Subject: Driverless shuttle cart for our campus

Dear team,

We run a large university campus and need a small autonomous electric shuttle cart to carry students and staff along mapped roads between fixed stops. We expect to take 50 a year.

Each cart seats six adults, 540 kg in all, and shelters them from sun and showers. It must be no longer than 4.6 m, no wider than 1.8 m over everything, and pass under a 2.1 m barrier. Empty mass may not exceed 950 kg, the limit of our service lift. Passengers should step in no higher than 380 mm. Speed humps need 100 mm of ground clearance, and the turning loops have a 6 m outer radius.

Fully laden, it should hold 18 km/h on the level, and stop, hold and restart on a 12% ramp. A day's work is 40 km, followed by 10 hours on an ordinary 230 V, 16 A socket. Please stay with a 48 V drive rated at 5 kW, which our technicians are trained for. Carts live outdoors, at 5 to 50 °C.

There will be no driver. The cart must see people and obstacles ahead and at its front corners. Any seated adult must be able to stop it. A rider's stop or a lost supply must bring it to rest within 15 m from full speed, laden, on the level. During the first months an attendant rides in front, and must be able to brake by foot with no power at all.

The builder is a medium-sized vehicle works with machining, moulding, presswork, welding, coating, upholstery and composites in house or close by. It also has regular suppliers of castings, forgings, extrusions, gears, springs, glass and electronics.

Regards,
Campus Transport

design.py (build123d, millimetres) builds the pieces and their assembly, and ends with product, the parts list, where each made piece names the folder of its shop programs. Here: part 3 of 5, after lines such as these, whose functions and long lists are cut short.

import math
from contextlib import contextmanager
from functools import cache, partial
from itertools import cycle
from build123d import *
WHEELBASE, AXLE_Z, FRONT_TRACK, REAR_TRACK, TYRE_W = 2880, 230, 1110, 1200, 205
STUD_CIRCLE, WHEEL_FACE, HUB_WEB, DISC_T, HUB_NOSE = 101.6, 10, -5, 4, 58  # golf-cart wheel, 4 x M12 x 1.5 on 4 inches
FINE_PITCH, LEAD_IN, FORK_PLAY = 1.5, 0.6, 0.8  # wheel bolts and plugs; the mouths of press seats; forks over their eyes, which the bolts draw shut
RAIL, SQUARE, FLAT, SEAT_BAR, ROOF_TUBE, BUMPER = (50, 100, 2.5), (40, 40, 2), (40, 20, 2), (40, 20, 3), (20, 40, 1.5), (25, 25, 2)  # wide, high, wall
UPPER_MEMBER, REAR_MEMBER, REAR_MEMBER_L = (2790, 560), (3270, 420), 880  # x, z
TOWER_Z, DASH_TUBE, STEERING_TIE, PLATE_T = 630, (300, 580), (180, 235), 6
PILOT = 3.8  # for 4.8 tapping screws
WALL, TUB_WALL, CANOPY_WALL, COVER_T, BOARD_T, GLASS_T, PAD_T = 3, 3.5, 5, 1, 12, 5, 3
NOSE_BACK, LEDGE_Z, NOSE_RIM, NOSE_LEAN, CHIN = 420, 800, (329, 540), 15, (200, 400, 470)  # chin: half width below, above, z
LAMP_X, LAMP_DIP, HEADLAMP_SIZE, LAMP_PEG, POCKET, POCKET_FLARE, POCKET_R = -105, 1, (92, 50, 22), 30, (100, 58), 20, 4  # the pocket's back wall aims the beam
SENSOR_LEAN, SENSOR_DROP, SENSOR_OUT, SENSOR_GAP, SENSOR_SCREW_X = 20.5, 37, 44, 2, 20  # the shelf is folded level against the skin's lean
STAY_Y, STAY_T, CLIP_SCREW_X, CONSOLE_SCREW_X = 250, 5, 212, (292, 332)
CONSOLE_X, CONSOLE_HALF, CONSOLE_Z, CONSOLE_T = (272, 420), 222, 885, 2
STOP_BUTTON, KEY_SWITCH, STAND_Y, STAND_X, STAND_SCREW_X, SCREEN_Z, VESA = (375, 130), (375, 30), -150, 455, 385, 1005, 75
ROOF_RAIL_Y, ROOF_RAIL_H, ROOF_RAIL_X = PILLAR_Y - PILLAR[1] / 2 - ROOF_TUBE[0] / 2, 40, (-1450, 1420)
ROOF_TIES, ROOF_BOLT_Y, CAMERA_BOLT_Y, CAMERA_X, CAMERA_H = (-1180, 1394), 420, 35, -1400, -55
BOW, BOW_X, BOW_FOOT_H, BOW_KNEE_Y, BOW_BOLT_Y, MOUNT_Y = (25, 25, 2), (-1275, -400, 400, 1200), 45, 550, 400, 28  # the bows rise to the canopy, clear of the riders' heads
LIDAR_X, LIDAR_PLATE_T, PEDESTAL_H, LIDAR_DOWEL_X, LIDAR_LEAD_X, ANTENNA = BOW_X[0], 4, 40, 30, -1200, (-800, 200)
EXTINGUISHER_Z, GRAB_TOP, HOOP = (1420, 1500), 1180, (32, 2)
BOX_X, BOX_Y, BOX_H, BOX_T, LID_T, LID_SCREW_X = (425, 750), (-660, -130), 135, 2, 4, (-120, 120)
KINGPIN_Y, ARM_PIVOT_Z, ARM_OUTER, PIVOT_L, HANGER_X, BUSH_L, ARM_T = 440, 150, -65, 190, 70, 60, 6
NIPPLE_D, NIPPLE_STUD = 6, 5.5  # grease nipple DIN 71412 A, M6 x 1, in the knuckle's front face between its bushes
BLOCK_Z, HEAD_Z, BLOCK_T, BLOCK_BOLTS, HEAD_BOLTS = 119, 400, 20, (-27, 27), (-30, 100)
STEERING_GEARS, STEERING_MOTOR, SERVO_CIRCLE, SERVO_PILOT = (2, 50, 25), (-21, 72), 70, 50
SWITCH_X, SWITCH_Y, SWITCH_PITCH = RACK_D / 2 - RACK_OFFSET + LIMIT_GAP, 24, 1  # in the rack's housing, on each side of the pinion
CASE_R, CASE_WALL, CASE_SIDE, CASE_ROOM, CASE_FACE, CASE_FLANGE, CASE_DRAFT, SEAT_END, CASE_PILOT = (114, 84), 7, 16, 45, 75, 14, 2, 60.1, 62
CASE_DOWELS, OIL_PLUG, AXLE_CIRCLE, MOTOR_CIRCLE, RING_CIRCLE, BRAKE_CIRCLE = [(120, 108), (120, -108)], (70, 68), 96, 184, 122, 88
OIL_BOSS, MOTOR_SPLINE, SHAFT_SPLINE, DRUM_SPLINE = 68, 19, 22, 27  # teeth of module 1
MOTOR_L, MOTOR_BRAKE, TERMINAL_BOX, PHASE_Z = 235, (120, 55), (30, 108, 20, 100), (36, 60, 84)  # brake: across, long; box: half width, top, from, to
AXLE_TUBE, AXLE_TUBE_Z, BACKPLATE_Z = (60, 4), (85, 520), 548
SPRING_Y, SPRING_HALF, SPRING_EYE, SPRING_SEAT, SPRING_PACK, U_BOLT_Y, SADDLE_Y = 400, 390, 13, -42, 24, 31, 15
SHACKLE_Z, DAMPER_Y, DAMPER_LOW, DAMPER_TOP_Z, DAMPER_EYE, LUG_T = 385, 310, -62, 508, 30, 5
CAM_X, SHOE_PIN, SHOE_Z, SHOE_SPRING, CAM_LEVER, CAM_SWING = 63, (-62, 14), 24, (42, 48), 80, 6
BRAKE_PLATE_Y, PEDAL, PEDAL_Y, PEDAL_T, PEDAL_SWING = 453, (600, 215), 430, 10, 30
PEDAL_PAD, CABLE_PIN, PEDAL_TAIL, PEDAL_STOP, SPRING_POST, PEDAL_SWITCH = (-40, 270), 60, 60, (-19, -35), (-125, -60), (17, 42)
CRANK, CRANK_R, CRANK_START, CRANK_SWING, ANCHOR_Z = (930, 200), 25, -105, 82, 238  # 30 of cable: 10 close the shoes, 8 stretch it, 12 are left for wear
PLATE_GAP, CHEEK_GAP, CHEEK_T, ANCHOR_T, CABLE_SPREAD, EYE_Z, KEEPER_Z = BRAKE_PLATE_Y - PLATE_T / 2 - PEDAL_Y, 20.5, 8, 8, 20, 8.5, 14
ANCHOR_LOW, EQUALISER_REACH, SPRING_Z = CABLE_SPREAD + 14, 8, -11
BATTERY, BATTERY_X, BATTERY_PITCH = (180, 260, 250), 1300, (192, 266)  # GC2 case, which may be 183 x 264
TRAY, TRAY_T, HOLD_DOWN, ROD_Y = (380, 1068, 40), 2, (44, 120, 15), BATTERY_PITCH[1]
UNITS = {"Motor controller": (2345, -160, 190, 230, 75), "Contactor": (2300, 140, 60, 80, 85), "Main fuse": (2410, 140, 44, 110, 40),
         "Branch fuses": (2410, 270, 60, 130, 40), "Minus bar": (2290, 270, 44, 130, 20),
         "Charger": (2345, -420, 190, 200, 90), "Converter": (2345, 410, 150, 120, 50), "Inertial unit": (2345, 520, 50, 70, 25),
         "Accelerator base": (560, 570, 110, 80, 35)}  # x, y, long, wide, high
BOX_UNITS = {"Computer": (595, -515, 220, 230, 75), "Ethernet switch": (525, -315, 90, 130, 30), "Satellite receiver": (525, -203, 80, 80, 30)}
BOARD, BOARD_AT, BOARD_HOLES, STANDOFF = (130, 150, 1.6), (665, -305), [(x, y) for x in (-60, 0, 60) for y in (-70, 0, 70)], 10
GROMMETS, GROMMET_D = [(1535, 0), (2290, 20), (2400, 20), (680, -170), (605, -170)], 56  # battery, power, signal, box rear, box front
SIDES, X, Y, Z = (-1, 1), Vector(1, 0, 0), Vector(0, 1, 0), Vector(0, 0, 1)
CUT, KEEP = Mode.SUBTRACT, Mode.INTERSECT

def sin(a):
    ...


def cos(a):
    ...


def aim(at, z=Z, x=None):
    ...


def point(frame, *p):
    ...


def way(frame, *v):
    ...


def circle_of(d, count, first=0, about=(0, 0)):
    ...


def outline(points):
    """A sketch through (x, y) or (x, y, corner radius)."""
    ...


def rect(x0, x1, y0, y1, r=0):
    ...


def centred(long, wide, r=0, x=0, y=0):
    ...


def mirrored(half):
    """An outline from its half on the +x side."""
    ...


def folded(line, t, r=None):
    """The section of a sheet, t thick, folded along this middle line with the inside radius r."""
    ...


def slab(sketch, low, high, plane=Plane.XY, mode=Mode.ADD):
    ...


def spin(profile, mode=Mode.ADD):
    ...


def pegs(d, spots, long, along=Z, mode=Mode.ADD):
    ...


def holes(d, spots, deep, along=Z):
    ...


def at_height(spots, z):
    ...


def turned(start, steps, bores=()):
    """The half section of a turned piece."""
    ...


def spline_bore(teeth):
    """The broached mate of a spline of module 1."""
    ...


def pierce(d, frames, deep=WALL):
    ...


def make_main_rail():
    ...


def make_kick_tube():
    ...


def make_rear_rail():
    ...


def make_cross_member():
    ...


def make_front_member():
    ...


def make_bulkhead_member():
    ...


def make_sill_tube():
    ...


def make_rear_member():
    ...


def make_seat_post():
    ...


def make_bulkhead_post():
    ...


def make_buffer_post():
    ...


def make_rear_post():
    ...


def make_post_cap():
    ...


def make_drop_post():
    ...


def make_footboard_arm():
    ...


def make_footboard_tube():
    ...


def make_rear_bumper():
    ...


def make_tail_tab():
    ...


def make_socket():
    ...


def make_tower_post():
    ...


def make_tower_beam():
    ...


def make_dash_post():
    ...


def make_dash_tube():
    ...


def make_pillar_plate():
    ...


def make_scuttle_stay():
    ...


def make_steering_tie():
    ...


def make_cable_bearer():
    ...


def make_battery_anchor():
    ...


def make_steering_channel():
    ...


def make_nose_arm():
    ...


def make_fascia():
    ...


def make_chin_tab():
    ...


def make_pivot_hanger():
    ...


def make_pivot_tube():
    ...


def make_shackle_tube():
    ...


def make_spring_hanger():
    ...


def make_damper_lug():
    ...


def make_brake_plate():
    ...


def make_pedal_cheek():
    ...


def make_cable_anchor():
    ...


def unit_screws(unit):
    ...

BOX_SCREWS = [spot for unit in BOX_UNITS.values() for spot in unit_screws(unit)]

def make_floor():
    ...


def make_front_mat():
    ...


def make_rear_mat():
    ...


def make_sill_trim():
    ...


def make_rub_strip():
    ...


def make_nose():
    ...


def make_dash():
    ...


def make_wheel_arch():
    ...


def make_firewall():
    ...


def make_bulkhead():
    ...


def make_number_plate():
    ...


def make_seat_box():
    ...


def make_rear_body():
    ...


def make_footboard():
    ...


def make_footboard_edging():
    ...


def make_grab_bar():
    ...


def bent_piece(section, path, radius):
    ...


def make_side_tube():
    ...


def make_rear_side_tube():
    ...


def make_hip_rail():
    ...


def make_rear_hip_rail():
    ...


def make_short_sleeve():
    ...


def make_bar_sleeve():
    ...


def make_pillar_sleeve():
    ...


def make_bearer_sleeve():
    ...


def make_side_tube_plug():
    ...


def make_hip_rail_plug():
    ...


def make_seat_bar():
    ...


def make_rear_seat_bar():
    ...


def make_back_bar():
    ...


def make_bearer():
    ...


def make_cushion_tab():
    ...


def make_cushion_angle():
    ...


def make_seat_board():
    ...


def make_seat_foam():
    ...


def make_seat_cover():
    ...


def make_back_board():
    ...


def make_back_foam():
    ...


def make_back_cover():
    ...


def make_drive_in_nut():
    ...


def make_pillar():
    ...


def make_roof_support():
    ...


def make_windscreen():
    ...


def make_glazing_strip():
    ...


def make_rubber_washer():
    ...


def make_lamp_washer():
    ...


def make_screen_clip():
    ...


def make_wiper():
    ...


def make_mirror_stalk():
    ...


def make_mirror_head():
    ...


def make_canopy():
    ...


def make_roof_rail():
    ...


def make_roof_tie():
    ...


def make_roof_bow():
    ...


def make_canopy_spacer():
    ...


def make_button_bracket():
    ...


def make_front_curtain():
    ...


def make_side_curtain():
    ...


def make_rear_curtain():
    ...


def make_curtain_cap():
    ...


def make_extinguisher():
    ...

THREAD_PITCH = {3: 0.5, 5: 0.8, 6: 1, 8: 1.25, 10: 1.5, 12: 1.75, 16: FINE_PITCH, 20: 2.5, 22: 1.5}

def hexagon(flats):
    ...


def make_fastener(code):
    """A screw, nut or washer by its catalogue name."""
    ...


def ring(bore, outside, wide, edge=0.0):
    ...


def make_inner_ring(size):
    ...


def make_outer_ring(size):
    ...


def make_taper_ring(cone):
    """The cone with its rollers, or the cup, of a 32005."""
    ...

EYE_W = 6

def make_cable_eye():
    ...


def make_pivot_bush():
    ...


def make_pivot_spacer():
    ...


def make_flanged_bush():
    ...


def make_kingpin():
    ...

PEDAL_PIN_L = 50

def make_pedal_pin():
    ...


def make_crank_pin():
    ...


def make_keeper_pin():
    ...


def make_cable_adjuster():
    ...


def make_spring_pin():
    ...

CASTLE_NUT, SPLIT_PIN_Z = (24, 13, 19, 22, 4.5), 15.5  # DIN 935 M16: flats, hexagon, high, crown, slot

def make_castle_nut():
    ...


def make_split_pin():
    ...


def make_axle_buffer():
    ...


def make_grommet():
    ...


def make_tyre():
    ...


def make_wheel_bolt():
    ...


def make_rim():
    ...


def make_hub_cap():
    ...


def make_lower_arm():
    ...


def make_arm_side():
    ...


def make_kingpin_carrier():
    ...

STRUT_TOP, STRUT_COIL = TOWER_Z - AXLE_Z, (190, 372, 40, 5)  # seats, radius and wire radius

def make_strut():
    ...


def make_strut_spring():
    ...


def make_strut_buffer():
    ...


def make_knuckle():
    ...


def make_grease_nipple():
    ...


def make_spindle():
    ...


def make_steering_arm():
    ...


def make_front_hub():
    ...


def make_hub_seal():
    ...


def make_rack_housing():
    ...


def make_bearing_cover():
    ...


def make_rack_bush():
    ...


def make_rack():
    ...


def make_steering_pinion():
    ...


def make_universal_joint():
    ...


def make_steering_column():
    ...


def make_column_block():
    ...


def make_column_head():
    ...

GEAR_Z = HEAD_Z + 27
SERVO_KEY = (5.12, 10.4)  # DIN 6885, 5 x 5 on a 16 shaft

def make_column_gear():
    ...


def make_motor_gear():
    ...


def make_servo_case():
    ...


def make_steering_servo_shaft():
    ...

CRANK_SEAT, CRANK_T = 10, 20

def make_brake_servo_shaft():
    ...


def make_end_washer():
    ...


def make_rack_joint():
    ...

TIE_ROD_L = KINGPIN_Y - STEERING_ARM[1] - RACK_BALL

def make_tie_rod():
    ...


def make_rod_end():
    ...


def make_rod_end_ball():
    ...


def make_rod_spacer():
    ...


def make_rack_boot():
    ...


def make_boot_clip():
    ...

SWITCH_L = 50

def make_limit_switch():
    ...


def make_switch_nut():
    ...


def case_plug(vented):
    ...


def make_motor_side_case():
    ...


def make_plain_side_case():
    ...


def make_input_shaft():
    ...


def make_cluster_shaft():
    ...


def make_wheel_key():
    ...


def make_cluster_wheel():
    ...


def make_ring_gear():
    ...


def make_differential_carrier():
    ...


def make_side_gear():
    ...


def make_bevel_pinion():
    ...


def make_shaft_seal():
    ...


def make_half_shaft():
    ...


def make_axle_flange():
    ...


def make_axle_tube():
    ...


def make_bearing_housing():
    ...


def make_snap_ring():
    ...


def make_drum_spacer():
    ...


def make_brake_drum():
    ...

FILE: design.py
def make_motor_stator():
    with BuildPart() as part:
        spin([(20, -3.5), (CASE_PILOT / 2 - 0.03, -3.5), (CASE_PILOT / 2 - 0.03, 0), (78, 0), (78, MOTOR_L, 8), (12.6, MOTOR_L), (12.6, 205), (50.6, 205), (50.6, 45), (16.2, 45), (16.2, 0), (20, 0)])
        for k in range(3):
            slab(rect(70, MOTOR_CIRCLE / 2 + 11, -11, 11, 8), 0, 10, Plane.XY.rotated((0, 0, 120 * k)))
        holes(9, circle_of(MOTOR_CIRCLE, 3), 10)
        half, top, start, end = TERMINAL_BOX
        slab(rect(-half, half, 68, top, 4), start, end)  # a closed terminal box, inboard of the frame's rail
    return part.part


def make_motor_brake():
    r, long = MOTOR_BRAKE[0] / 2, MOTOR_BRAKE[1]
    with BuildPart() as part:  # springs press its armature on the rotor's disc unless its coil is fed; both are left out
        spin([(12.6, 0), (r, 0), (r, long, 4), (0, long), (0, long - 6), (12.6, long - 6), (12.6, 17), (r - 8, 17), (r - 8, 8), (12.6, 8)])
    return part.part


def make_motor_rotor():
    with BuildPart() as part:
        spin(turned(5, [(32, 46), (100, 204), (25, MOTOR_L + 8.3), (100, MOTOR_L + 16.7), (25, MOTOR_L + 48)]))
        slab(spline_bore(MOTOR_SPLINE), 5, 34, mode=CUT)
    return part.part


# ================================================================ rear suspension and brakes
def make_leaf_spring():
    eye, t = SPRING_EYE, SPRING_PACK / 3
    rise = lambda x: SPRING_SEAT + (eye - 12 - SPRING_SEAT) * (max(x - 60, 0) / (SPRING_HALF - 60)) ** 2
    leaf = lambda xs, n: [(x, rise(x) - n * t) for x in xs]
    half = [*leaf((60, 130, 200, 270, 330, SPRING_HALF), 0), *leaf((SPRING_HALF, 330, 290), 1), *leaf((290, 240, 180), 2), *leaf((180, 130, 60), 3)]
    with BuildPart() as part:
        slab(mirrored(half), -25, 25, Plane.XZ)
        pegs(10, [(0, 0, SPRING_SEAT - SPRING_PACK - 7)], 8)  # centre bolt
        pegs(40, [(s * SPRING_HALF, -25, eye) for s in SIDES], 50, Y)
        pegs(20, [(s * SPRING_HALF, -BUSH_L / 2, eye) for s in SIDES], BUSH_L, Y)
        holes(12.3, [(s * SPRING_HALF, -BUSH_L / 2, eye) for s in SIDES], BUSH_L, Y)
    return part.part


def make_spring_saddle():
    with BuildPart() as part:
        slab(rect(-45, 45, SPRING_SEAT, -14, 3), 0, PLATE_T)
        holes(AXLE_TUBE[0], [(0, 0)], PLATE_T)
    return part.part


U_BOLT_D, U_BOLT_END = 10, -92
U_BOLT_R = (AXLE_TUBE[0] + U_BOLT_D) / 2
U_BOLT_PATH = [(-U_BOLT_R, U_BOLT_END), (-U_BOLT_R, U_BOLT_R), (U_BOLT_R, U_BOLT_R), (U_BOLT_R, U_BOLT_END)]
U_BOLT_LEGS = [(i * U_BOLT_R, j * U_BOLT_Y) for i in SIDES for j in SIDES]


def make_u_bolt():
    return bent_piece((U_BOLT_D, 0), U_BOLT_PATH, U_BOLT_R)


def make_spring_plate():
    with BuildPart() as part:
        slab(centred(104, 96, 12), 0, 8)
        holes(10.5, [(0, 0), *U_BOLT_LEGS], 8)
    return part.part


def make_shackle():
    long = SHACKLE_Z - AXLE_Z - SPRING_EYE
    with BuildPart() as part:
        slab(rect(-14, 14, -14, long + 14, 14), 0, LUG_T)
        holes(12.5, [(0, 0), (0, long)], LUG_T)
    return part.part


def make_axle_lug():
    with BuildPart() as part:
        slab([(-14, -21), (DAMPER_LOW - 16, -16, 15), (DAMPER_LOW - 16, 16, 15), (-14, 21)], 0, LUG_T)
        holes(AXLE_TUBE[0], [(0, 0)], LUG_T)
        holes(10.5, [(DAMPER_LOW, 0)], LUG_T)
    return part.part


DAMPER_RUN = Vector(UPPER_MEMBER[0] - WHEELBASE - DAMPER_LOW, 0, DAMPER_TOP_Z - AXLE_Z)


def make_rear_damper():
    long = DAMPER_RUN.length
    with BuildPart() as part:
        spin(turned(10, [(14, 26), (38, 150), (44, long - 26), (14, long - 10)]))
        pegs(28, [(0, -DAMPER_EYE / 2, z) for z in (0, long)], DAMPER_EYE, Y)
        holes(10.3, [(0, -DAMPER_EYE / 2, z) for z in (0, long)], DAMPER_EYE, Y)
    return part.part


CAM_END = -62


def make_brake_backplate(side):
    with BuildPart() as part:  # the ratchet that takes up the linings' wear is left out
        spin(rect(36.1, 90, 0, 3))
        slab([(58, 1), (68, 1), (80, -20), (80, -53), (152, -53), (152, -66), (58, -66)], *sorted((side * 53, side * 57)), Plane.XZ)  # the sheath's stop
        holes(6, [(CAM_X + CAM_LEVER, -60, CAM_END + 3)], 120, Y)
        pegs(21, [(CAM_X, 0, -50)], 62)
        holes(14.1, [(CAM_X, 0, -50)], 62)
        for d, low, high in ((16, 3, SHOE_Z - 2.2), (10, SHOE_Z - 3, SHOE_Z + 3), (16, SHOE_Z + 2.2, SHOE_Z + 5)):
            pegs(d, [(SHOE_PIN[0], s * SHOE_PIN[1], low) for s in SIDES], high - low)
        holes(9, circle_of(BRAKE_CIRCLE, 4, 45), 3)
    return part.part


def make_brake_shoe():
    with BuildPart() as part:
        spin(rect(52, 74, -2, 2))
        slab(rect(-90, 90, 4.05, 90), -2, 2, mode=KEEP)
        revolve(Plane.XZ.rotated((0, 0, 30)) * outline(rect(73.5, 79.4, -15, 15)), Axis.Z, 125)  # table and lining
        holes(10.1, [(*SHOE_PIN, -2)], 4)
        pegs(4, [(*SHOE_SPRING, -12)], 24)
    return part.part


def make_shoe_spring():
    return ring(6, 9, 2 * SHOE_SPRING[1] - 4)  # the coil's envelope, without its hooks


def make_brake_cam():
    with BuildPart() as part:
        pegs(14, [(0, 0, CAM_END)], 12.2 - CAM_END)
        slab(centred(24, 8, 1), 12.2, SHOE_Z + 4)
        slab([(-11, -12, 10), (CAM_LEVER + 9, -9, 8), (CAM_LEVER + 9, 9, 8), (-11, 12, 10)], CAM_END, CAM_END + 6)
        pegs(20, [(0, 0, CAM_END)], -50.2 - CAM_END)
        holes(6, [(CAM_LEVER, 0, CAM_END)], 6)
    return part.part


PAD_LEAN = 25


def make_brake_pedal():
    (x, z), slope = PEDAL_PAD, Vector(-sin(PAD_LEAN), cos(PAD_LEAN)) * 30
    with BuildPart() as part:
        slab([(-14, -PEDAL_TAIL - 14, 12), (14, -PEDAL_TAIL - 14, 12), (14, -28, 10), (24, 0, 30), (16, 60, 60), (8, 170, 150), (x - slope.X, z - slope.Y), (x + slope.X, z + slope.Y),
              (x - 22, z + 10, 6), (-20, 165, 150), (-22, 60, 60), (-24, 0, 30), (-15, -22, 8), (-15, -50, 8)], 0, PEDAL_T)
        holes(30.3, [(0, 0)], PEDAL_T)
        holes(10, [(0, CABLE_PIN), (0, -PEDAL_TAIL)], PEDAL_T)
    return part.part


PEDAL_HUB = -17.8, [(30, 17.8)], [(20, 17.8)]


def make_pedal_hub():
    with BuildPart() as part:
        spin(turned(*PEDAL_HUB))
    return part.part


def make_pedal_pad():
    with BuildPart() as part:
        slab(centred(70, 90, 10), 0, 4)
    return part.part


def make_pedal_rubber():
    with BuildPart() as part:
        slab(centred(70, 90, 10), 0, PAD_T)
    return part.part


CABLE_PEG = -18, [(9.9, 18)]


def make_cable_pin():
    with BuildPart() as part:
        spin(turned(*CABLE_PEG))
        holes(3, [(0, -6, s * KEEPER_Z) for s in SIDES], 12, Y)
    return part.part


def make_equaliser():
    x, y = EQUALISER_REACH, CABLE_SPREAD
    with BuildPart() as part:  # shares the pull between the two brakes
        slab([(x + 9, -y - 9, 8), (x + 9, y + 9, 8), (x - 9, y + 9, 8), (-15, 0, 20), (x - 9, -y - 9, 8)], -EYE_W / 2, EYE_W / 2)
        holes(10.2, [(0, 0, -EYE_W / 2)], EYE_W)
        holes(6, [(x, s * y, -EYE_W / 2) for s in SIDES], EYE_W)
    return part.part


PEDAL_SPRING_L = -SPRING_POST[0] - 9


def make_pedal_spring():
    return ring(7.6, 10, PEDAL_SPRING_L)  # the coil's envelope, without its hooks


def crank_blank():
    with BuildPart() as part:
        slab([(-18, -18, 12), (10, -18, 12), (CRANK_R + 12, -11, 9), (CRANK_R + 12, 11, 9), (10, 18, 12), (-18, 18, 12)], 0, CRANK_T)
    return part.part


def make_brake_crank():
    with BuildPart() as part:
        add(crank_blank())
        holes(16.02, [(0, 0)], CRANK_T)
        slab(rect(0, SERVO_KEY[1], -SERVO_KEY[0] / 2, SERVO_KEY[0] / 2), 0, CRANK_T, mode=CUT)
        holes(8, [(CRANK_R, 0)], CRANK_T)
        holes(5, [(0, -18, CRANK_T / 2)], 18, Y)  # set screw
    return part.part


ACCELERATOR_PIVOT = (25, 0, 22)


def make_accelerator_base():
    long, wide, high = UNITS["Accelerator base"][2:]
    with BuildPart() as part:
        slab(centred(long, wide, 5), 0, 4)
        for s in SIDES:
            slab(rect(0, 38, *sorted((s * 15.2, s * 26))), 4, high)
        pegs(10, [Vector(ACCELERATOR_PIVOT) - Y * 20], 40, Y)
        holes(5.5, unit_screws((0, 0, long, wide, high)), 4)
    return part.part


def make_accelerator_pedal():
    with BuildPart() as part:
        pegs(26, [(0, -15, 0)], 30, Y)
        slab([(-8, 0), (8, 0), (-52, 150), (-64, 145)], -12, 12, Plane.XZ)
        slab([(-18, 50), (-11, 53), (-56, 170), (-63, 167)], -28, 28, Plane.XZ)
        holes(10.1, [(0, -15, 0)], 30, Y)
    return part.part


# ================================================================ supply and control
TERMINAL, TERMINAL_H = (55, 95), 14
POLES = [(s * TERMINAL[0], s * TERMINAL[1]) for s in SIDES]  # minus, plus


def make_battery():
    long, wide, high = BATTERY
    with BuildPart() as part:
        slab(centred(long, wide, 8), 0, high)
        chamfer(part.edges().group_by(Axis.Z)[0], 3)
        for d, pole in zip((16, 18), POLES):  # the plus post is the thicker
            pegs(d, [(*pole, high)], TERMINAL_H)
        pegs(8, at_height(POLES, high), 2 * TERMINAL_H)
        pegs(30, [(0, y, high) for y in (-65, 0, 65)], 12)
    return part.part


def make_pack_fuse():
    with BuildPart() as part:
        slab(centred(24, 24, 3), 0, 18)
        holes(8, [(0, 0)], 16)
    return part.part


def make_terminal_nut():
    with BuildPart() as part:
        pegs(24, [(0, 0)], 5)
        slab(hexagon(17), 5, 18)
        holes(8, [(0, 0)], 16)
    return part.part


def make_battery_tray():
    long, wide, high = TRAY
    t = TRAY_T
    with BuildPart() as part:
        slab(folded(mirrored([(long / 2 - t / 2, high), (long / 2 - t / 2, t / 2)]), t), 3 * t - wide / 2, wide / 2 - 3 * t, Plane.XZ)
        slab(folded(mirrored([(wide / 2 - t / 2, high), (wide / 2 - t / 2, t / 2)]), t), 3 * t - long / 2, long / 2 - 3 * t, Plane.YZ)
        holes(8.5, [(0, s * ROD_Y) for s in SIDES], t)
    return part.part


def make_battery_clamp():
    with BuildPart() as part:  # an insulating plate over the corners of four batteries
        slab(centred(*HOLD_DOWN[:2], 10), 0, HOLD_DOWN[2])
        holes(9, [(0, 0)], HOLD_DOWN[2])
    return part.part


def cased_unit(unit, fins=0, studs=()):
    """A bought unit on its foot plate, with cooling fins and terminal studs."""
    long, wide, high = unit[2:]
    with BuildPart() as part:
        slab(centred(long, wide, 4), 0, 4)
        slab(centred(long - 4, wide - 32, 6), 4, high - 12 * bool(fins))
        if fins:
            extrude([Plane.XY.offset(high - 12) * outline(centred(3, wide - 44, 0, (k - (fins - 1) / 2) * 12)) for k in range(fins)], 12, dir=Z)
        if studs:
            pegs(8, at_height(studs, high - 12 * bool(fins)), 16)
        holes(5.5, unit_screws((0, 0, long, wide, high)), 4)
    return part.part


CONTROLLER_STUDS = [(-70, 60), (-70, -60), (70, -50), (70, 0), (70, 50)]  # B+, B-, U, V, W


def make_motor_controller():
    return cased_unit(UNITS["Motor controller"], 8, CONTROLLER_STUDS)


def make_contactor():
    return cased_unit(UNITS["Contactor"], 0, [(s * 15, 0) for s in SIDES])


def make_main_fuse():
    return cased_unit(UNITS["Main fuse"], 0, [(0, s * 25) for s in SIDES])


BRANCHES = {"charger": -36, "key": -18, "converter": 0, "steering": 18, "brake": 36}  # along the branch fuses and the minus bar


def make_branch_fuses():
    return cased_unit(UNITS["Branch fuses"], 0, [(18, 0)])


def make_minus_bar():
    return cased_unit(UNITS["Minus bar"], 0, [(10, 0)])


def make_charger():
    return cased_unit(UNITS["Charger"], 14)


def make_converter():
    return cased_unit(UNITS["Converter"], 11)


def make_inertial_unit():
    return cased_unit(UNITS["Inertial unit"])


def make_computer():
    return cased_unit(BOX_UNITS["Computer"], 17)


def make_ethernet_switch():
    return cased_unit(BOX_UNITS["Ethernet switch"])


def make_satellite_receiver():
    return cased_unit(BOX_UNITS["Satellite receiver"])


BOX_MID = (sum(BOX_X) / 2, sum(BOX_Y) / 2)
BOX_HALF = ((BOX_X[1] - BOX_X[0]) / 2, (BOX_Y[1] - BOX_Y[0]) / 2)


def in_box(spots):
    return [(x - BOX_MID[0], y - BOX_MID[1]) for x, y in spots]


def make_computer_box():
    t, x, y = BOX_T, BOX_HALF[0] - BOX_T / 2, BOX_HALF[1] - BOX_T
    with BuildPart() as part:
        slab(folded([(-x, BOX_H), (-x, t / 2), (x, t / 2), (x, BOX_H)], t), -y, y, Plane.XZ)
        holes(5.5, in_box(BOX_SCREWS), t)
        holes(4.2, in_box((BOARD_AT[0] + u, BOARD_AT[1] + v) for u, v in BOARD_HOLES), t)
        holes(GROMMET_D + 8, in_box(GROMMETS[3:]), t)
        for k in range(-5, 6):  # vents in the wall that faces the firewall
            slab(centred(6, 60, 3, 40 * k, 75), -x - t, -x + t, Plane.YZ, CUT)
    return part.part

def make_box_end():
    t, half = BOX_T, BOX_HALF[0]
    with BuildPart() as part:
        slab(rect(-half, half, 0, BOX_H - 3 * t, 3), -t, 0, Plane.XZ)
        slab(folded([(t / 2, 10), (t / 2, BOX_H - t / 2), (28, BOX_H - t / 2)], t), 2 * t - half, half - 2 * t, Plane.YZ)
        holes(PILOT, [(x, 18, BOX_H - t) for x in LID_SCREW_X], t)
    return part.part


def make_box_lid():
    with BuildPart() as part:
        slab(centred(2 * BOX_HALF[0] + 16, 2 * BOX_HALF[1] + 16, 4, 8), 0, LID_T)  # it bears a rider's foot
        holes(5.5, [(x, s * (BOX_HALF[1] - 18)) for x in LID_SCREW_X for s in SIDES], LID_T)
    return part.part


def make_lid_edging():
    long, wide = 2 * BOX_HALF[0] + 16, 2 * BOX_HALF[1] + 16
    with BuildPart() as part:
        slab(centred(long + 6, wide + 6, 7, 8), -10, LID_T + 2)
        slab(centred(long, wide, 4, 8), -10, LID_T, mode=CUT)
        slab(centred(long - 12, wide - 12, 2, 8), 0, LID_T + 2, mode=CUT)
    return part.part


def make_standoff():
    return ring(3, 4.2, STANDOFF)


def make_interface_board():
    with BuildPart() as part:
        slab(centred(*BOARD[:2]), 0, BOARD[2])
        holes(3.2, BOARD_HOLES, BOARD[2])
    return part.part


# ================================================================ console, lamps and sensors
def make_console():
    t, (front, rear), half, top, foot = CONSOLE_T, CONSOLE_X, CONSOLE_HALF, CONSOLE_Z - CONSOLE_T / 2, LEDGE_Z + CONSOLE_T / 2
    with BuildPart() as part:
        slab(folded([(-STAY_Y - 16, foot), (-half, foot), (-half, top), (half, top), (half, foot), (STAY_Y + 16, foot)], t), front + 3 * t, rear, Plane.YZ)
        slab(folded([(front + t / 2, LEDGE_Z + 3), (front + t / 2, top), (front + 30, top)], t), 3 * t - half, half - 3 * t, Plane.XZ)
        holes(6.6, at_height([(x, s * STAY_Y) for x in CONSOLE_SCREW_X for s in SIDES], LEDGE_Z), t)
        holes(6.6, at_height([(STAND_SCREW_X, STAND_Y + s * 40) for s in SIDES], top - t), 2 * t)
        holes(22.5, at_height([STOP_BUTTON, KEY_SWITCH], top - t), 2 * t)
    return part.part


VESA_HOLES = [(i * VESA / 2, SCREEN_Z + j * VESA / 2) for i in SIDES for j in SIDES]


def make_screen_stand():
    with BuildPart() as part:
        slab(folded([(STAND_SCREW_X - 25, CONSOLE_Z + 1.5), (STAND_X - 1.5, CONSOLE_Z + 1.5), (STAND_X - 1.5, SCREEN_Z + 55)], 3), -58, 58, Plane.XZ)
        holes(6.6, [(STAND_SCREW_X, s * 40, CONSOLE_Z) for s in SIDES], 3)
        holes(5.5, [(STAND_X - 3, y, z) for y, z in VESA_HOLES], 3, X)
    return part.part


def make_screen():
    with BuildPart() as part:
        slab(centred(440, 262, 8), 0, 38, Plane.YZ)
        slab(centred(410, 232), 36, 38, Plane.YZ, CUT)
        holes(5, [(0, y, z - SCREEN_Z) for y, z in VESA_HOLES], 10, X)  # VESA 75
    return part.part


def panel_unit(profile):
    """A unit for a 22.5 panel hole, with a threaded barrel behind it."""
    with BuildPart() as part:
        spin([(0, -38), (11, -38), (11, 0), *profile])
    return part.part


def make_stop_button():
    return panel_unit([(15, 0), (15, 10), (9, 10), (9, 18), (20, 18), (20, 30, 8), (0, 32)])


def make_key_switch():
    return panel_unit([(15, 0), (15, 8, 3), (6, 8), (6, 12), (0, 12)])


def make_charging_inlet():
    return panel_unit([(52, 0), (52, 8, 5), (42, 8), (40, 4), (36, 4), (34, 14, 6), (0, 18)])


def make_charge_lamp():
    with BuildPart() as part:
        spin([(0, -20), (5, -20), (5, 0), (8, 0), (8, 4, 3), (0, 5)])
    return part.part


def make_headlamp_bezel():
    wide, high, deep = HEADLAMP_SIZE
    with BuildPart() as part:
        slab(centred(wide, high, 8), 0, deep)
        slab(centred(wide - 14, high - 14, 4), deep - 6, deep, mode=CUT)
        pegs(10, [(0, 0, -20)], 20)
        pegs(6.3, [(LAMP_PEG, 0, -6)], 6)  # keeps it from turning
    return part.part


def make_headlamp_lens():
    wide, high, deep = HEADLAMP_SIZE
    with BuildPart() as part:
        slab(centred(wide - 14, high - 14, 4), deep - 6, deep + 1)
        fillet(part.edges().group_by(Axis.Z)[-1], 3)
    return part.part


def make_small_lamp():
    with BuildPart() as part:
        slab(centred(66, 30, 12), 0, 14)
        fillet(part.edges().group_by(Axis.Z)[-1], 8)
        pegs(10, [(0, 0, -20)], 20)
    return part.part


SENSOR_SHELF = Pos(0, -SENSOR_DROP, 1.5) * Rot(SENSOR_LEAN - 90, 0, 0) * Pos(0, -SENSOR_OUT, 1.5)  # in its bracket: z up, y toward the nose
SENSOR_SCREWS = [(s * SENSOR_SCREW_X, 0) for s in SIDES]


def make_sensor_bracket():
    end = point(SENSOR_SHELF, 0, -34, -1.5)
    with BuildPart() as part:
        slab(folded([(14, 1.5), (-SENSOR_DROP, 1.5), (end.Y, end.Z)], 3), -34, 34, Plane.YZ)
        holes(6.6, SENSOR_SCREWS, 3)
        holes(10.5, [(0, 0)], 3)
        pierce(6.6, [SENSOR_SHELF * Pos(*spot) for spot in SENSOR_SCREWS], 3)
    return part.part


def make_corner_sensor():
    with BuildPart() as part:
        slab(centred(68, 68, 6), 0, 46)
        holes(6, SENSOR_SCREWS, 12)
    return part.part


def make_sensor_turret():
    with BuildPart() as part:
        spin([(0, 46), (25, 46), (22, 96, 4), (0, 96)])
    return part.part


def make_lidar_plate():
    t = LIDAR_PLATE_T
    with BuildPart() as part:
        slab(folded([(50, t / 2), (-70, t / 2), (-165, -40)], t), -72, 72, Plane.XZ)
        holes(6.6, [(0, s * MOUNT_Y) for s in SIDES], t)
    return part.part


PEDESTAL, LIDAR_DOWELS = (0, [(80, PEDESTAL_H, 1)], [(16, PEDESTAL_H - 16, 0), (7, PEDESTAL_H, 0)]), [(s * LIDAR_DOWEL_X, 0) for s in SIDES]


def make_lidar_pedestal():
    with BuildPart() as part:
        spin(turned(*PEDESTAL))
        holes(6, [(0, s * MOUNT_Y) for s in SIDES], 16)
        holes(4, at_height(LIDAR_DOWELS, PEDESTAL_H), 7, -Z)
    return part.part


def make_lidar_screw():
    with BuildPart() as part:
        spin(turned(-25.4, [(6.35, 0), (14, 4)]))
        slab(hexagon(4), 1.5, 4, mode=CUT)
    return part.part


def make_lidar_base():
    with BuildPart() as part:
        spin([(0, 0), (51.5, 0, 2), (51.5, 19), (6, 19), (6, 57), (0, 57)])
        holes(6.35, [(0, 0)], 11)  # 1/4-20
        holes(4.1, LIDAR_DOWELS, 6)
    return part.part


def make_lidar_window():
    with BuildPart() as part:
        spin([(48, 19), (51, 19), (51, 57), (51.5, 57), (51.5, 72, 4), (0, 72), (0, 57), (48, 57)])
    return part.part


def make_lidar_rotor():
    with BuildPart() as part:
        spin(rect(6.05, 45, 19.2, 56.8))
        slab(rect(34, 50, -40, 40), 24, 52, mode=CUT)
        pegs(24, [(34, s * 14, 38) for s in SIDES], 2, X)  # sending and receiving lenses
    return part.part


def make_antenna():
    with BuildPart() as part:
        spin([(0, -20), (5, -20), (5, 0), (42, 0), (42, 14), (30, 34, 20), (0, 36)])
    return part.part


def make_camera_bracket():
    under = ROOF_RAIL_H - ROOF_TUBE[1] / 2 - 1.5
    with BuildPart() as part:
        slab(folded([(ROOF_TIES[0] + 14, under), (CAMERA_X + 1.5, under), (CAMERA_X + 1.5, CAMERA_H - 16)], 3), -50, 50, Plane.XZ)
        holes(6.6, [(ROOF_TIES[0], s * CAMERA_BOLT_Y, under - 2) for s in SIDES], 4)
        holes(6.6, [(CAMERA_X, s * CAMERA_BOLT_Y, CAMERA_H) for s in SIDES], 3, X)
    return part.part


def make_stereo_camera():
    with BuildPart() as part:
        slab(centred(175, 44, 16), 0, 36)
        pegs(26, [(s * 50, 0, 36) for s in SIDES], 8)
        holes(6, [(s * CAMERA_BOLT_Y, 0) for s in SIDES], 12)
    return part.part


# ================================================================ what each piece is made of, or bought as
PIECES, MAKERS = {}, {}
BLACK, WHITE, ZINC, GREY = "#121316 paint", "#eef3f4 plastic", "zinc steel", "#55595e paint"
BLACK_PLASTIC, RUBBER, ALUMINIUM = "#141518 plastic", "black rubber", "aluminium"


def made(material, finish, *makers):
    for make in makers:
        folder = make.__name__.removeprefix("make_")
        name = folder.replace("_", " ").capitalize()
        PIECES[name], MAKERS[name] = {"folder": folder, "material": material, "finish": finish}, make


def bought(name, make, sold_as, grams, finish, material="steel C45", **facts):
    PIECES[name], MAKERS[name] = {"bought": sold_as, "grams": grams, "finish": finish, "material": material, **facts}, make


def thread(male, d, start, end, pitch=None):
    return {"male": male, "d": d, "pitch": pitch or THREAD_PITCH.get(d, 1.27), "from": list(start), "to": list(end)}


def stud(d, start, end, pitch=None):
    return [thread(True, d, (0, 0, start), (0, 0, end), pitch)]


def tapped(d, spots, run):
    return [thread(False, d, p, Vector(p) + run) for p in spots]


made("structural steel S355", BLACK, make_main_rail, make_kick_tube, make_rear_rail, make_cross_member, make_front_member, make_sill_tube, make_rear_member,
     make_seat_post, make_rear_post, make_drop_post, make_footboard_arm, make_footboard_tube, make_tower_post, make_tower_beam, make_dash_post, make_dash_tube,
     make_steering_tie, make_pivot_hanger, make_pivot_tube, make_shackle_tube, make_spring_hanger, make_damper_lug, make_bearer, make_lower_arm,
     make_kingpin_carrier, make_knuckle, make_spindle, make_steering_arm, make_axle_flange, make_axle_tube, make_bearing_housing, make_spring_saddle,
     make_axle_lug, make_spring_plate, make_shackle, make_brake_pedal, make_pedal_hub, make_pedal_pad, make_cable_pin, make_pillar, make_roof_support,
     make_grab_bar, make_seat_bar, make_rear_seat_bar, make_brake_plate, make_pedal_cheek, make_cable_anchor, make_battery_anchor,
     make_arm_side, make_bulkhead_member, make_bulkhead_post, make_buffer_post)
made("mild steel S235", BLACK, make_post_cap, make_rear_bumper, make_socket, make_pillar_plate, make_scuttle_stay, make_steering_channel, make_nose_arm, make_fascia,
     make_chin_tab, make_cable_bearer, make_side_tube, make_rear_side_tube, make_hip_rail, make_rear_hip_rail, make_short_sleeve, make_pillar_sleeve,
     make_back_bar, make_bar_sleeve, make_bearer_sleeve, make_roof_rail, make_roof_tie, make_roof_bow, make_tail_tab, make_cushion_tab)
made("mild steel S235", ZINC, make_bearing_cover, make_rod_spacer, make_pivot_spacer, make_cushion_angle)
made("structural steel S355", ZINC, make_u_bolt, make_equaliser, make_brake_crank)
made("steel C45", "blackened steel", make_front_hub, make_drum_spacer)
made("cast iron", GREY, make_brake_drum)
made("case-hardening steel 16MnCr5", "blackened steel", make_input_shaft, make_cluster_shaft, make_cluster_wheel, make_ring_gear, make_steering_pinion,
     make_column_gear, make_motor_gear)
made("alloy steel 42CrMo4", "blackened steel", make_half_shaft, make_rack, make_steering_column)
made("phosphor bronze", "bronze", make_rack_bush)
made("aluminium A356", ALUMINIUM, make_motor_side_case, make_plain_side_case)
made("aluminium 6061-T6", ALUMINIUM, make_rack_housing, make_column_block, make_column_head, make_canopy_spacer)
made("aluminium 6061-T6", "#121316 anodised aluminium", make_lidar_pedestal)
made("aluminium 6063-T6", ALUMINIUM, make_sill_trim)
made("aluminium 5052-H32", ALUMINIUM, make_floor, make_footboard)
made("aluminium 5052-H32", BLACK, make_firewall, make_screen_clip, make_battery_tray, make_console, make_screen_stand, make_sensor_bracket, make_lidar_plate, make_camera_bracket,
     make_button_bracket)
made("aluminium 5052-H32", "#e4e9ea paint", make_computer_box, make_box_end, make_box_lid)
made("aluminium 5052-H32", "#128f7a paint", make_number_plate)
made("ASA", WHITE, make_nose, make_seat_box, make_rear_body)
made("ASA", "#dcdfda plastic", make_canopy)
made("ASA", BLACK_PLASTIC, make_dash, make_wheel_arch)
made("PP", BLACK_PLASTIC, make_bulkhead, make_battery_clamp)
made("acrylic", "clear", make_windscreen)
made("rubber EPDM", RUBBER, make_front_mat, make_rear_mat, make_glazing_strip, make_pedal_rubber)
made("plywood", "birch", make_seat_board, make_back_board)
made("foam", "#d9cf9a plastic", make_seat_foam, make_back_foam)
made("leather", "#14161f plastic", make_seat_cover, make_back_cover)  # vinyl leathercloth, glued and stapled to the board
made("FR4", "green", make_interface_board)

# running gear
WHEEL = "golf-cart wheel 205/50-10, 6 ply, 500 kg, on a 10 x 7 steel rim"
STRUT, MOTOR = "coil-over strut, 33 N/mm, 25 rod, with bump buffer", "induction motor 48 V 5 kW with Hall encoder and spring-applied brake 35 N m"
SERVO, BRAKE_SERVO = (f"servo gear motor 48 V 520 W, planetary gearbox {ratio}:1, with absolute encoder, CAN driver and holding brake" for ratio in (7, 20))
DIFFERENTIAL, BRAKE, LIDAR = "differential gearbox, two bevel pinions", "self-adjusting mechanical drum brake 160 x 30", "16-channel lidar with spin motor, 12 V 8 W"
TIE_ROD, ROD_END, ACCELERATOR = "inner tie rod with sealed ball joint, M12 with thread lock patch", "wide-angle rod end M12, PTFE-lined, 22 degrees each way", "Hall accelerator pedal 0-5 V with return spring"
servo_holes = tapped(5, at_height(circle_of(SERVO_CIRCLE, 4, 45), 0), -Z * 14)
bought("Tyre", make_tyre, WHEEL, 5200, RUBBER, "rubber NR")
bought("Rim", make_rim, WHEEL, 3300, "#e8f0f0 paint", "mild steel S235")
bought("Hub cap", make_hub_cap, "rubber hub dust cap 58", 50, RUBBER, "rubber EPDM")
bought("Wheel bolt", make_wheel_bolt, "wheel bolt M12 x 1.5 x 19 with 60 degree cone, 10.9", 45, ZINC, threads=stud(12, -19, -DISC_T, FINE_PITCH))
bought("Strut", make_strut, STRUT, 2900, BLACK, threads=stud(12, STRUT_TOP + 24, STRUT_TOP))
bought("Strut coil", make_strut_spring, STRUT, 950, "#b3202a paint", "spring steel")
bought("Strut buffer", make_strut_buffer, STRUT, 45, RUBBER, "rubber NR")
bought("Axle buffer", make_axle_buffer, "rubber bump buffer 50 x 50 with M8 stud", 110, RUBBER, "rubber NR", threads=stud(8, 14, 0))
bought("Castle nut", make_castle_nut, "castle nut DIN 935 M16 x 1.5", 38, ZINC, threads=tapped(16, [(0, 0, 0)], Z * CASTLE_NUT[2]))
bought("Split pin", make_split_pin, "split pin ISO 1234 4 x 32", 3, ZINC, "mild steel S235", set=True)
bought("Leaf pack", make_leaf_spring, "three-leaf axle spring 780 x 50 with bushes", 5600, BLACK, "spring steel")
bought("Rear damper", make_rear_damper, "hydraulic damper, 280 between eyes", 900, BLACK)
bought("Pivot bush", make_pivot_bush, "bonded pivot bush 12 x 24 x 60", 110, ZINC)
bought("Flanged bush", make_flanged_bush, "flanged bronze bush 16 x 20 x 18", 25, "bronze", "phosphor bronze")
bought("Kingpin", make_kingpin, "shoulder screw ISO 7379 16 x 150", 290, "blackened steel", threads=stud(12, -174, -150))
bought("Grease nipple", make_grease_nipple, "grease nipple DIN 71412 A M6 x 1", 3, ZINC, threads=stud(NIPPLE_D, -NIPPLE_STUD, 0))
bought("Pedal pin", make_pedal_pin, "shoulder screw ISO 7379 16 x 50", 130, "blackened steel", threads=stud(12, -PEDAL_PIN_L - 24, -PEDAL_PIN_L))
bought("Spring pin", make_spring_pin, "spring pin ISO 8752 5 x 24", 3, "blackened steel", "spring steel")
bought("Hub seal", make_hub_seal, "lip seal 32 x 47 x 6", 12, RUBBER, "rubber NBR")
bought("Shaft seal", make_shaft_seal, "lip seal 25 x 40 x 7", 10, RUBBER, "rubber NBR")
bought("Breather", partial(case_plug, True), "breather plug M12 x 1.5 with copper seal", 30, ZINC, threads=stud(12, -14, 0, FINE_PITCH))
bought("Oil plug", partial(case_plug, False), "screw plug M12 x 1.5 with copper seal", 25, ZINC, threads=stud(12, -14, 0, FINE_PITCH))
bought("Snap ring", make_snap_ring, "circlip DIN 472 62 x 2", 11, "blackened steel", "spring steel")
bought("Wheel key", make_wheel_key, "parallel key DIN 6885 8 x 7 x 20", 8, "steel")
bought("Universal joint", make_universal_joint, "universal joint DIN 808, 12 bore", 150, "blackened steel")
bought("Rack joint", make_rack_joint, TIE_ROD, 110, "blackened steel", threads=stud(12, -14, 0))
bought("Tie rod", make_tie_rod, TIE_ROD, 170, "blackened steel", threads=stud(12, TIE_ROD_L - 28, TIE_ROD_L - 70))
bought("Rod end", make_rod_end, ROD_END, 105, ZINC, threads=tapped(12, [(-50, 0, 0)], X * 26))
bought("Rod end ball", make_rod_end_ball, ROD_END, 70, "steel")
bought("Rack boot", make_rack_boot, "steering rack bellows, 65 to 210 long", 45, RUBBER, "rubber CR")
bought("Boot clip", make_boot_clip, "stepless ear clamp 41 x 7", 5, "steel", "stainless steel 304")
bought("Steering servo", make_servo_case, SERVO, 4100, BLACK, ALUMINIUM, threads=servo_holes)
bought("Steering servo shaft", make_steering_servo_shaft, SERVO, 220, "steel", threads=tapped(6, [(0, 0, GEAR_Z - HEAD_Z + 16)], -Z * 16))
bought("Brake servo", make_servo_case, BRAKE_SERVO, 4500, BLACK, ALUMINIUM, threads=servo_holes)
bought("Brake servo shaft", make_brake_servo_shaft, BRAKE_SERVO, 180, "steel", threads=tapped(6, [(0, 0, CRANK_SEAT + CRANK_T - 0.5)], -Z * 16))
bought("Limit switch", make_limit_switch, "inductive limit switch M12 x 1 x 50, flush, 12 V, NPN, 2 mm range", 30, "chrome", "brass C360", threads=stud(12, 0, SWITCH_L, SWITCH_PITCH))
bought("Pedal switch", make_limit_switch, "inductive switch M12 x 1 x 50, 12 V, NPN, 4 mm range", 30, "chrome", "brass C360", threads=stud(12, 0, SWITCH_L, 1))
bought("Switch nut", make_switch_nut, "sensor nut M12 x 1", 4, "chrome", "brass C360", threads=[thread(False, 12, (0, 0, 0), (0, 0, 4), 1)])
bought("Traction motor", make_motor_stator, MOTOR, 17000, GREY, ALUMINIUM)
bought("Traction rotor", make_motor_rotor, MOTOR, 9400, "steel")
bought("Motor brake", make_motor_brake, MOTOR, 3200, BLACK)
bought("Differential carrier", make_differential_carrier, DIFFERENTIAL, 2900, GREY, "ductile iron", threads=tapped(8, at_height(circle_of(RING_CIRCLE, 8), -8), Z * 12))
bought("Side gear", make_side_gear, DIFFERENTIAL, 380, "steel")
bought("Bevel pinion", make_bevel_pinion, DIFFERENTIAL, 150, "steel")
bought("Left backplate", partial(make_brake_backplate, -1), BRAKE, 750, BLACK)
bought("Right backplate", partial(make_brake_backplate, 1), BRAKE, 750, BLACK)
bought("Brake shoe", make_brake_shoe, BRAKE, 260, GREY)
bought("Shoe spring", make_shoe_spring, BRAKE, 15, "steel", "spring steel")
bought("Brake cam", make_brake_cam, BRAKE, 210, ZINC)
bought("Pedal spring", make_pedal_spring, "extension spring 1.2 x 10, 85 free, 0.6 N/mm", 15, ZINC, "spring steel")
bought("Accelerator base", make_accelerator_base, ACCELERATOR, 220, BLACK_PLASTIC, "PA6-GF30")
bought("Accelerator pedal", make_accelerator_pedal, ACCELERATOR, 160, BLACK_PLASTIC, "PA6-GF30")
bought("Cable eye", make_cable_eye, "swaged cable eye for a 10 pin", 12, ZINC)
bought("Crank pin", make_crank_pin, "shoulder screw ISO 7379 10 x 10", 22, "blackened steel", threads=stud(8, -23, -10))
bought("Keeper pin", make_keeper_pin, "spring pin ISO 8752 3 x 18", 0.6, "blackened steel", "spring steel")
bought("Cable adjuster", make_cable_adjuster, "cable adjuster M10 x 25", 18, ZINC, threads=stud(10, -25, 0))
for part, make in (("Inner", make_inner_ring), ("Outer", make_outer_ring)):
    PIECES[f"{part} ring 6205"], MAKERS[f"{part} ring 6205"] = {"bought": "BEARING 6205"}, partial(make, "6205")
    for size, seals, grams in (("6008", "", (85, 105)), ("6206", "-2RS", (70, 130)), ("6301", "-2RS", (18, 42)), ("6002", "-2RS", (10, 20))):
        bought(f"{part} ring {size}", partial(make, size), f"ball bearing {size}{seals}", grams[part == "Outer"], "steel", "bearing steel 100Cr6")
    bought(f"{part} ring 32005", partial(make_taper_ring, part == "Inner"), "taper roller bearing 32005", 58, "steel", "bearing steel 100Cr6")

# supply, control, sensors and fittings
HEADLAMP, CORNER_SENSOR = "LED headlamp 12 V 10 W", "short-range laser scanner 12 V 4 W"
bought("Battery", make_battery, "sealed lead-acid battery GC2 6 V 225 Ah", 28000, "#2b2d31 plastic", "PP",
       threads=[thread(True, 8, (*pole, BATTERY[2] + 2 * TERMINAL_H), (*pole, BATTERY[2] + TERMINAL_H)) for pole in POLES])
bought("Pack fuse", make_pack_fuse, "terminal fuse 80 V 400 A with its insulated nut", 45, BLACK_PLASTIC, "PA6-GF30", threads=tapped(8, [(0, 0, 0)], Z * 16))
bought("Terminal nut", make_terminal_nut, "insulated battery cap nut M8, stainless core", 14, BLACK_PLASTIC, "PA6-GF30", threads=tapped(8, [(0, 0, 0)], Z * 16))
bought("Motor controller", make_motor_controller, "traction controller 48 V 350 A with CAN, key input, precharge and brake driver", 4200, ALUMINIUM, ALUMINIUM)
bought("Contactor", make_contactor, "main contactor 48 V 200 A, 400 A for a minute, 12 V coil, auxiliary contact", 600, BLACK_PLASTIC, "PA6-GF30")
bought("Main fuse", make_main_fuse, "slow fuse 80 V 250 A in its holder", 220, BLACK_PLASTIC, "PA6-GF30")
bought("Branch fuses", make_branch_fuses, "covered fuse block 58 V: 40, 5, 20, 30 and 30 A", 240, BLACK_PLASTIC, "PA6-GF30")
bought("Minus bar", make_minus_bar, "covered bus bar 150 A, five ways", 150, BLACK_PLASTIC, "PA6-GF30")
bought("Charger", make_charger, "sealed battery charger 230 V to 48 V 25 A with interlock contact", 4500, ALUMINIUM, ALUMINIUM)
bought("Converter", make_converter, "DC converter 48 V to 12 V 50 A with enable input and fused outputs of 20 A and 7.5 A", 1300, ALUMINIUM, ALUMINIUM)
bought("Inertial unit", make_inertial_unit, "inertial measuring unit 12 V 1 W", 90, "#d8641a paint", ALUMINIUM)
bought("Computer", make_computer, "fanless vehicle computer 12 V 90 W with CAN", 4200, GREY, ALUMINIUM)
bought("Ethernet switch", make_ethernet_switch, "Ethernet switch, 8 ports, 12 V 5 W", 350, GREY, ALUMINIUM)
bought("Satellite receiver", make_satellite_receiver, "RTK satellite receiver 12 V 2 W", 200, GREY, ALUMINIUM)
bought("Screen", make_screen, "19 inch screen with speaker, 12 V 18 W", 2900, BLACK_PLASTIC, "ABS", threads=tapped(5, [(0, y, z - SCREEN_Z) for y, z in VESA_HOLES], X * 10))
bought("Stop button", make_stop_button, "emergency stop button 22 mm, 2 NC", 70, "#c4161c plastic", "PA6", threads=stud(22, -38, 0))
bought("Key switch", make_key_switch, "key switch 22 mm, 2 NO", 70, "chrome", "zinc", threads=stud(22, -38, 0))
bought("Charging inlet", make_charging_inlet, "capped charging inlet 230 V 16 A", 190, "#d5dadc plastic", "PA6", threads=stud(22, -38, 0))
bought("Charge lamp", make_charge_lamp, "LED charge lamp 10 mm, 12 V 0.2 W", 8, "chrome", "brass C360", threads=stud(10, -20, 0))
bought("Panel nut", partial(make_fastener, "ISO4032 M22"), "panel nut M22 x 1.5", 6, BLACK_PLASTIC, "PA6", threads=tapped(22, [(0, 0, 0)], Z * 6))
bought("Headlamp", make_headlamp_bezel, HEADLAMP, 180, "#3a3d44 plastic", "PA6", threads=stud(10, -20, 0))
bought("Headlamp lens", make_headlamp_lens, HEADLAMP, 40, "#c9d3de plastic", "PC")
bought("Indicator", make_small_lamp, "LED indicator 12 V 2 W", 35, "#e0821e plastic", "PC", threads=stud(10, -20, 0))
bought("Tail lamp", make_small_lamp, "LED tail, stop and indicator lamp 12 V 4 W", 35, "#b3141c plastic", "PC", threads=stud(10, -20, 0))
bought("Corner sensor", make_corner_sensor, CORNER_SENSOR, 150, "#d9dee0 plastic", "PC", threads=tapped(6, at_height(SENSOR_SCREWS, 0), Z * 12))
bought("Sensor turret", make_sensor_turret, CORNER_SENSOR, 60, BLACK_PLASTIC, "PC")
bought("Lidar base", make_lidar_base, LIDAR, 330, "#6d7880 paint", ALUMINIUM, threads=tapped(6.35, [(0, 0, 0)], Z * 11))
bought("Lidar window", make_lidar_window, LIDAR, 170, "#15708c plastic", "PC")
bought("Lidar rotor", make_lidar_rotor, LIDAR, 330, BLACK_PLASTIC, ALUMINIUM)
bought("Lidar screw", make_lidar_screw, "mounting screw 1/4-20 x 1", 9, "stainless steel", threads=stud(6.35, -25.4, 0))
bought("Antenna", make_antenna, "dual-band satellite antenna", 170, "#dcdfda plastic", "ASA", threads=stud(10, -20, 0))
bought("Stereo camera", make_stereo_camera, "stereo camera 5 V 2 W", 230, BLACK_PLASTIC, ALUMINIUM, threads=tapped(6, [(s * CAMERA_BOLT_Y, 0, 0) for s in SIDES], Z * 12))
bought("Mirror stalk", make_mirror_stalk, "side mirror on a ball stalk", 120, BLACK, threads=stud(8, -38, 0))
bought("Mirror head", make_mirror_head, "side mirror on a ball stalk", 260, BLACK_PLASTIC, "ABS")
bought("Wiper", make_wiper, "hand wiper with 350 blade", 160, BLACK_PLASTIC, "PA6", threads=stud(10, -22, 0))
bought("Extinguisher", make_extinguisher, "1 kg fire extinguisher in its bracket", 1900, "#b8352a paint", threads=tapped(6, [(61, 0, z - EXTINGUISHER_Z[0]) for z in EXTINGUISHER_Z], -X * 14))
for name, make, grams in (("Front", make_front_curtain, 1500), ("Side", make_side_curtain, 2300), ("Rear", make_rear_curtain, 2900)):
    bought(f"{name} curtain", make, f"{name.lower()} rain curtain, rolled and strapped", grams, "#b4bdb4 plastic", "fabric")
bought("Curtain cap", make_curtain_cap, "roller end cap 88 for a 24 core", 45, BLACK_PLASTIC, "LDPE")
bought("Side tube plug", make_side_tube_plug, "ribbed plug for 25 x 2 tube", 3, BLACK_PLASTIC, "LDPE")
bought("Hip rail plug", make_hip_rail_plug, "ribbed plug for 20 x 1.5 tube", 2, BLACK_PLASTIC, "LDPE")
bought("Rub strip", make_rub_strip, "rubber strip 15 x 19", 150, RUBBER, "rubber EPDM")
bought("Footboard edging", make_footboard_edging, "rubber strip 27 x 3", 210, RUBBER, "rubber EPDM")
bought("Lid edging", make_lid_edging, "rubber edge trim", 140, RUBBER, "rubber EPDM")
bought("Grommet", make_grommet, "grommet for a 56 hole", 10, RUBBER, "rubber EPDM")
bought("Rubber washer", make_rubber_washer, "rubber washer 6.6 x 20 x 3", 1, RUBBER, "rubber EPDM")
bought("Lamp washer", make_lamp_washer, "rubber washer 10 x 22 x 3", 1, RUBBER, "rubber EPDM")
bought("Wide washer", make_end_washer, "wide washer ISO 7094 M6", 5, ZINC)
bought("Drive-in nut", make_drive_in_nut, "drive-in nut M6", 5, ZINC, threads=tapped(6, [(0, 0, -10)], Z * 11.2))
PIECES["Standoff"], MAKERS["Standoff"] = {"bought": f"STANDOFF M3x{STANDOFF}"}, make_standoff

FASTENERS = {"ISO4017": "Hex bolt", "ISO4762": "Cap screw", "ISO7380": "Button screw", "ISO7045": "Pan screw", "ISO4026": "Set screw", "TAPPING": "Tapping screw", "ROD": "Threaded rod",
             "ISO7040": "Lock nut", "ISO4035": "Thin nut", "ISO7089": "Washer", "ISO2338": "Dowel"}


# ================================================================ placing pieces, in the order of assembly
PLACES, BODIES, JOINS, STEPS = {}, {"frame": []}, [], [[]]
ACROSS, UPRIGHT, FLIP = Rot(0, 0, 90), Rot(0, -90, 0), Rot(180, 0, 0)


def xyz(v):
    return [round(c, 3) + 0.0 for c in Vector(v)]


def new(name, places, body="frame"):
    """Copies of a piece at these places; body is one name, or names that the copies take in turn."""
    places, known = places if isinstance(places, list) else [places], PLACES.setdefault(name, [])
    names = [f"{name}-{len(known) + k + 1}" for k in range(len(places))]
    known += places
    for copy, owner in zip(names, cycle([body] if isinstance(body, str) else body)):
        BODIES.setdefault(owner, []).append(copy)
    return names


def step(names, source, travel):
    STEPS[-1].append({"put": names, "from": xyz(source), "travel": travel})
    return names


def put(name, places, own=Z, travel=60, body="frame", source=None, singly=False, then=()):
    """Copies that come in along their own axis "own", or from the direction "source"; "then" are further moves outward, with y away from the middle."""
    names, ways = new(name, places, body), {}
    for copy, place in zip(names, PLACES[name][-len(names):]):
        direction = source or way(place, *own)
        if singly or then:
            moves = [direction * travel, *((x, y * math.copysign(1, place.position.Y), z) for x, y, z in then)]
            STEPS[-1].append({"put": [copy], "path": [xyz(move) for move in moves]})
        else:
            ways.setdefault(tuple(xyz(direction)), []).append(copy)
    for direction, same in ways.items():
        step(same, direction, travel)
    return names


def join(how, these, those):
    """Joins the copies of two lists in turn; the shorter list starts again."""
    JOINS.extend([a, b, how] for a, b, _ in zip(cycle(these), cycle(those), range(max(len(these), len(those)))))
    return these


def twice(items):
    return [item for item in items for _ in SIDES]


@contextmanager
def group(name, source, travel, then=None):
    STEPS.append([])
    yield
    steps = STEPS.pop()
    STEPS[-1].append({"group": name, "steps": steps})
    if then:
        STEPS[-1].append({"put": ["@" + name], "path": [xyz(source * travel), xyz(then)]})
    else:
        step(["@" + name], source, travel)


def fasten(code, frames, body="frame", travel=None, locked=False, **how):
    kind, size = code.split()
    name = f"{FASTENERS[kind]} {size}" + ", thread lock" * locked
    PIECES[name], MAKERS[name] = {"bought": code}, partial(make_fastener, code)
    return put(name, frames, Z, travel or (float(size.split("x")[1]) + 2 if "x" in size else 26), body, **how)


def behind(frames, grip):
    return [frame * Pos(0, 0, -grip) * FLIP for frame in frames]


def bolt(code, frames, grip, body="frame", **how):
    """Bolts, and their lock nuts on the far side of the grip."""
    return fasten(code, frames, body, **how) + fasten("ISO7040 " + code.split()[1].split("x")[0], behind(frames, grip), body, **how)


def bearing(size, place, inner, outer, seat, own=Z, travel=40):
    """A bearing, pressed on or into the seat: (0, shaft) or (1, housing)."""
    rings = step(new(f"Inner ring {size}", place, inner) + new(f"Outer ring {size}", place, outer), way(place, *own), travel)
    join("press", [rings[seat[0]]], seat[1])
    return rings


def on(frame, spots, z=0, turn=Pos()):
    return [frame * Pos(x, y, z) * turn for x, y in spots]


def plate(x, y, z, t):
    """The place of a plate that stands in the plane through y, with its own y up."""
    return aim((x, y + t / 2, z), -Y, X)
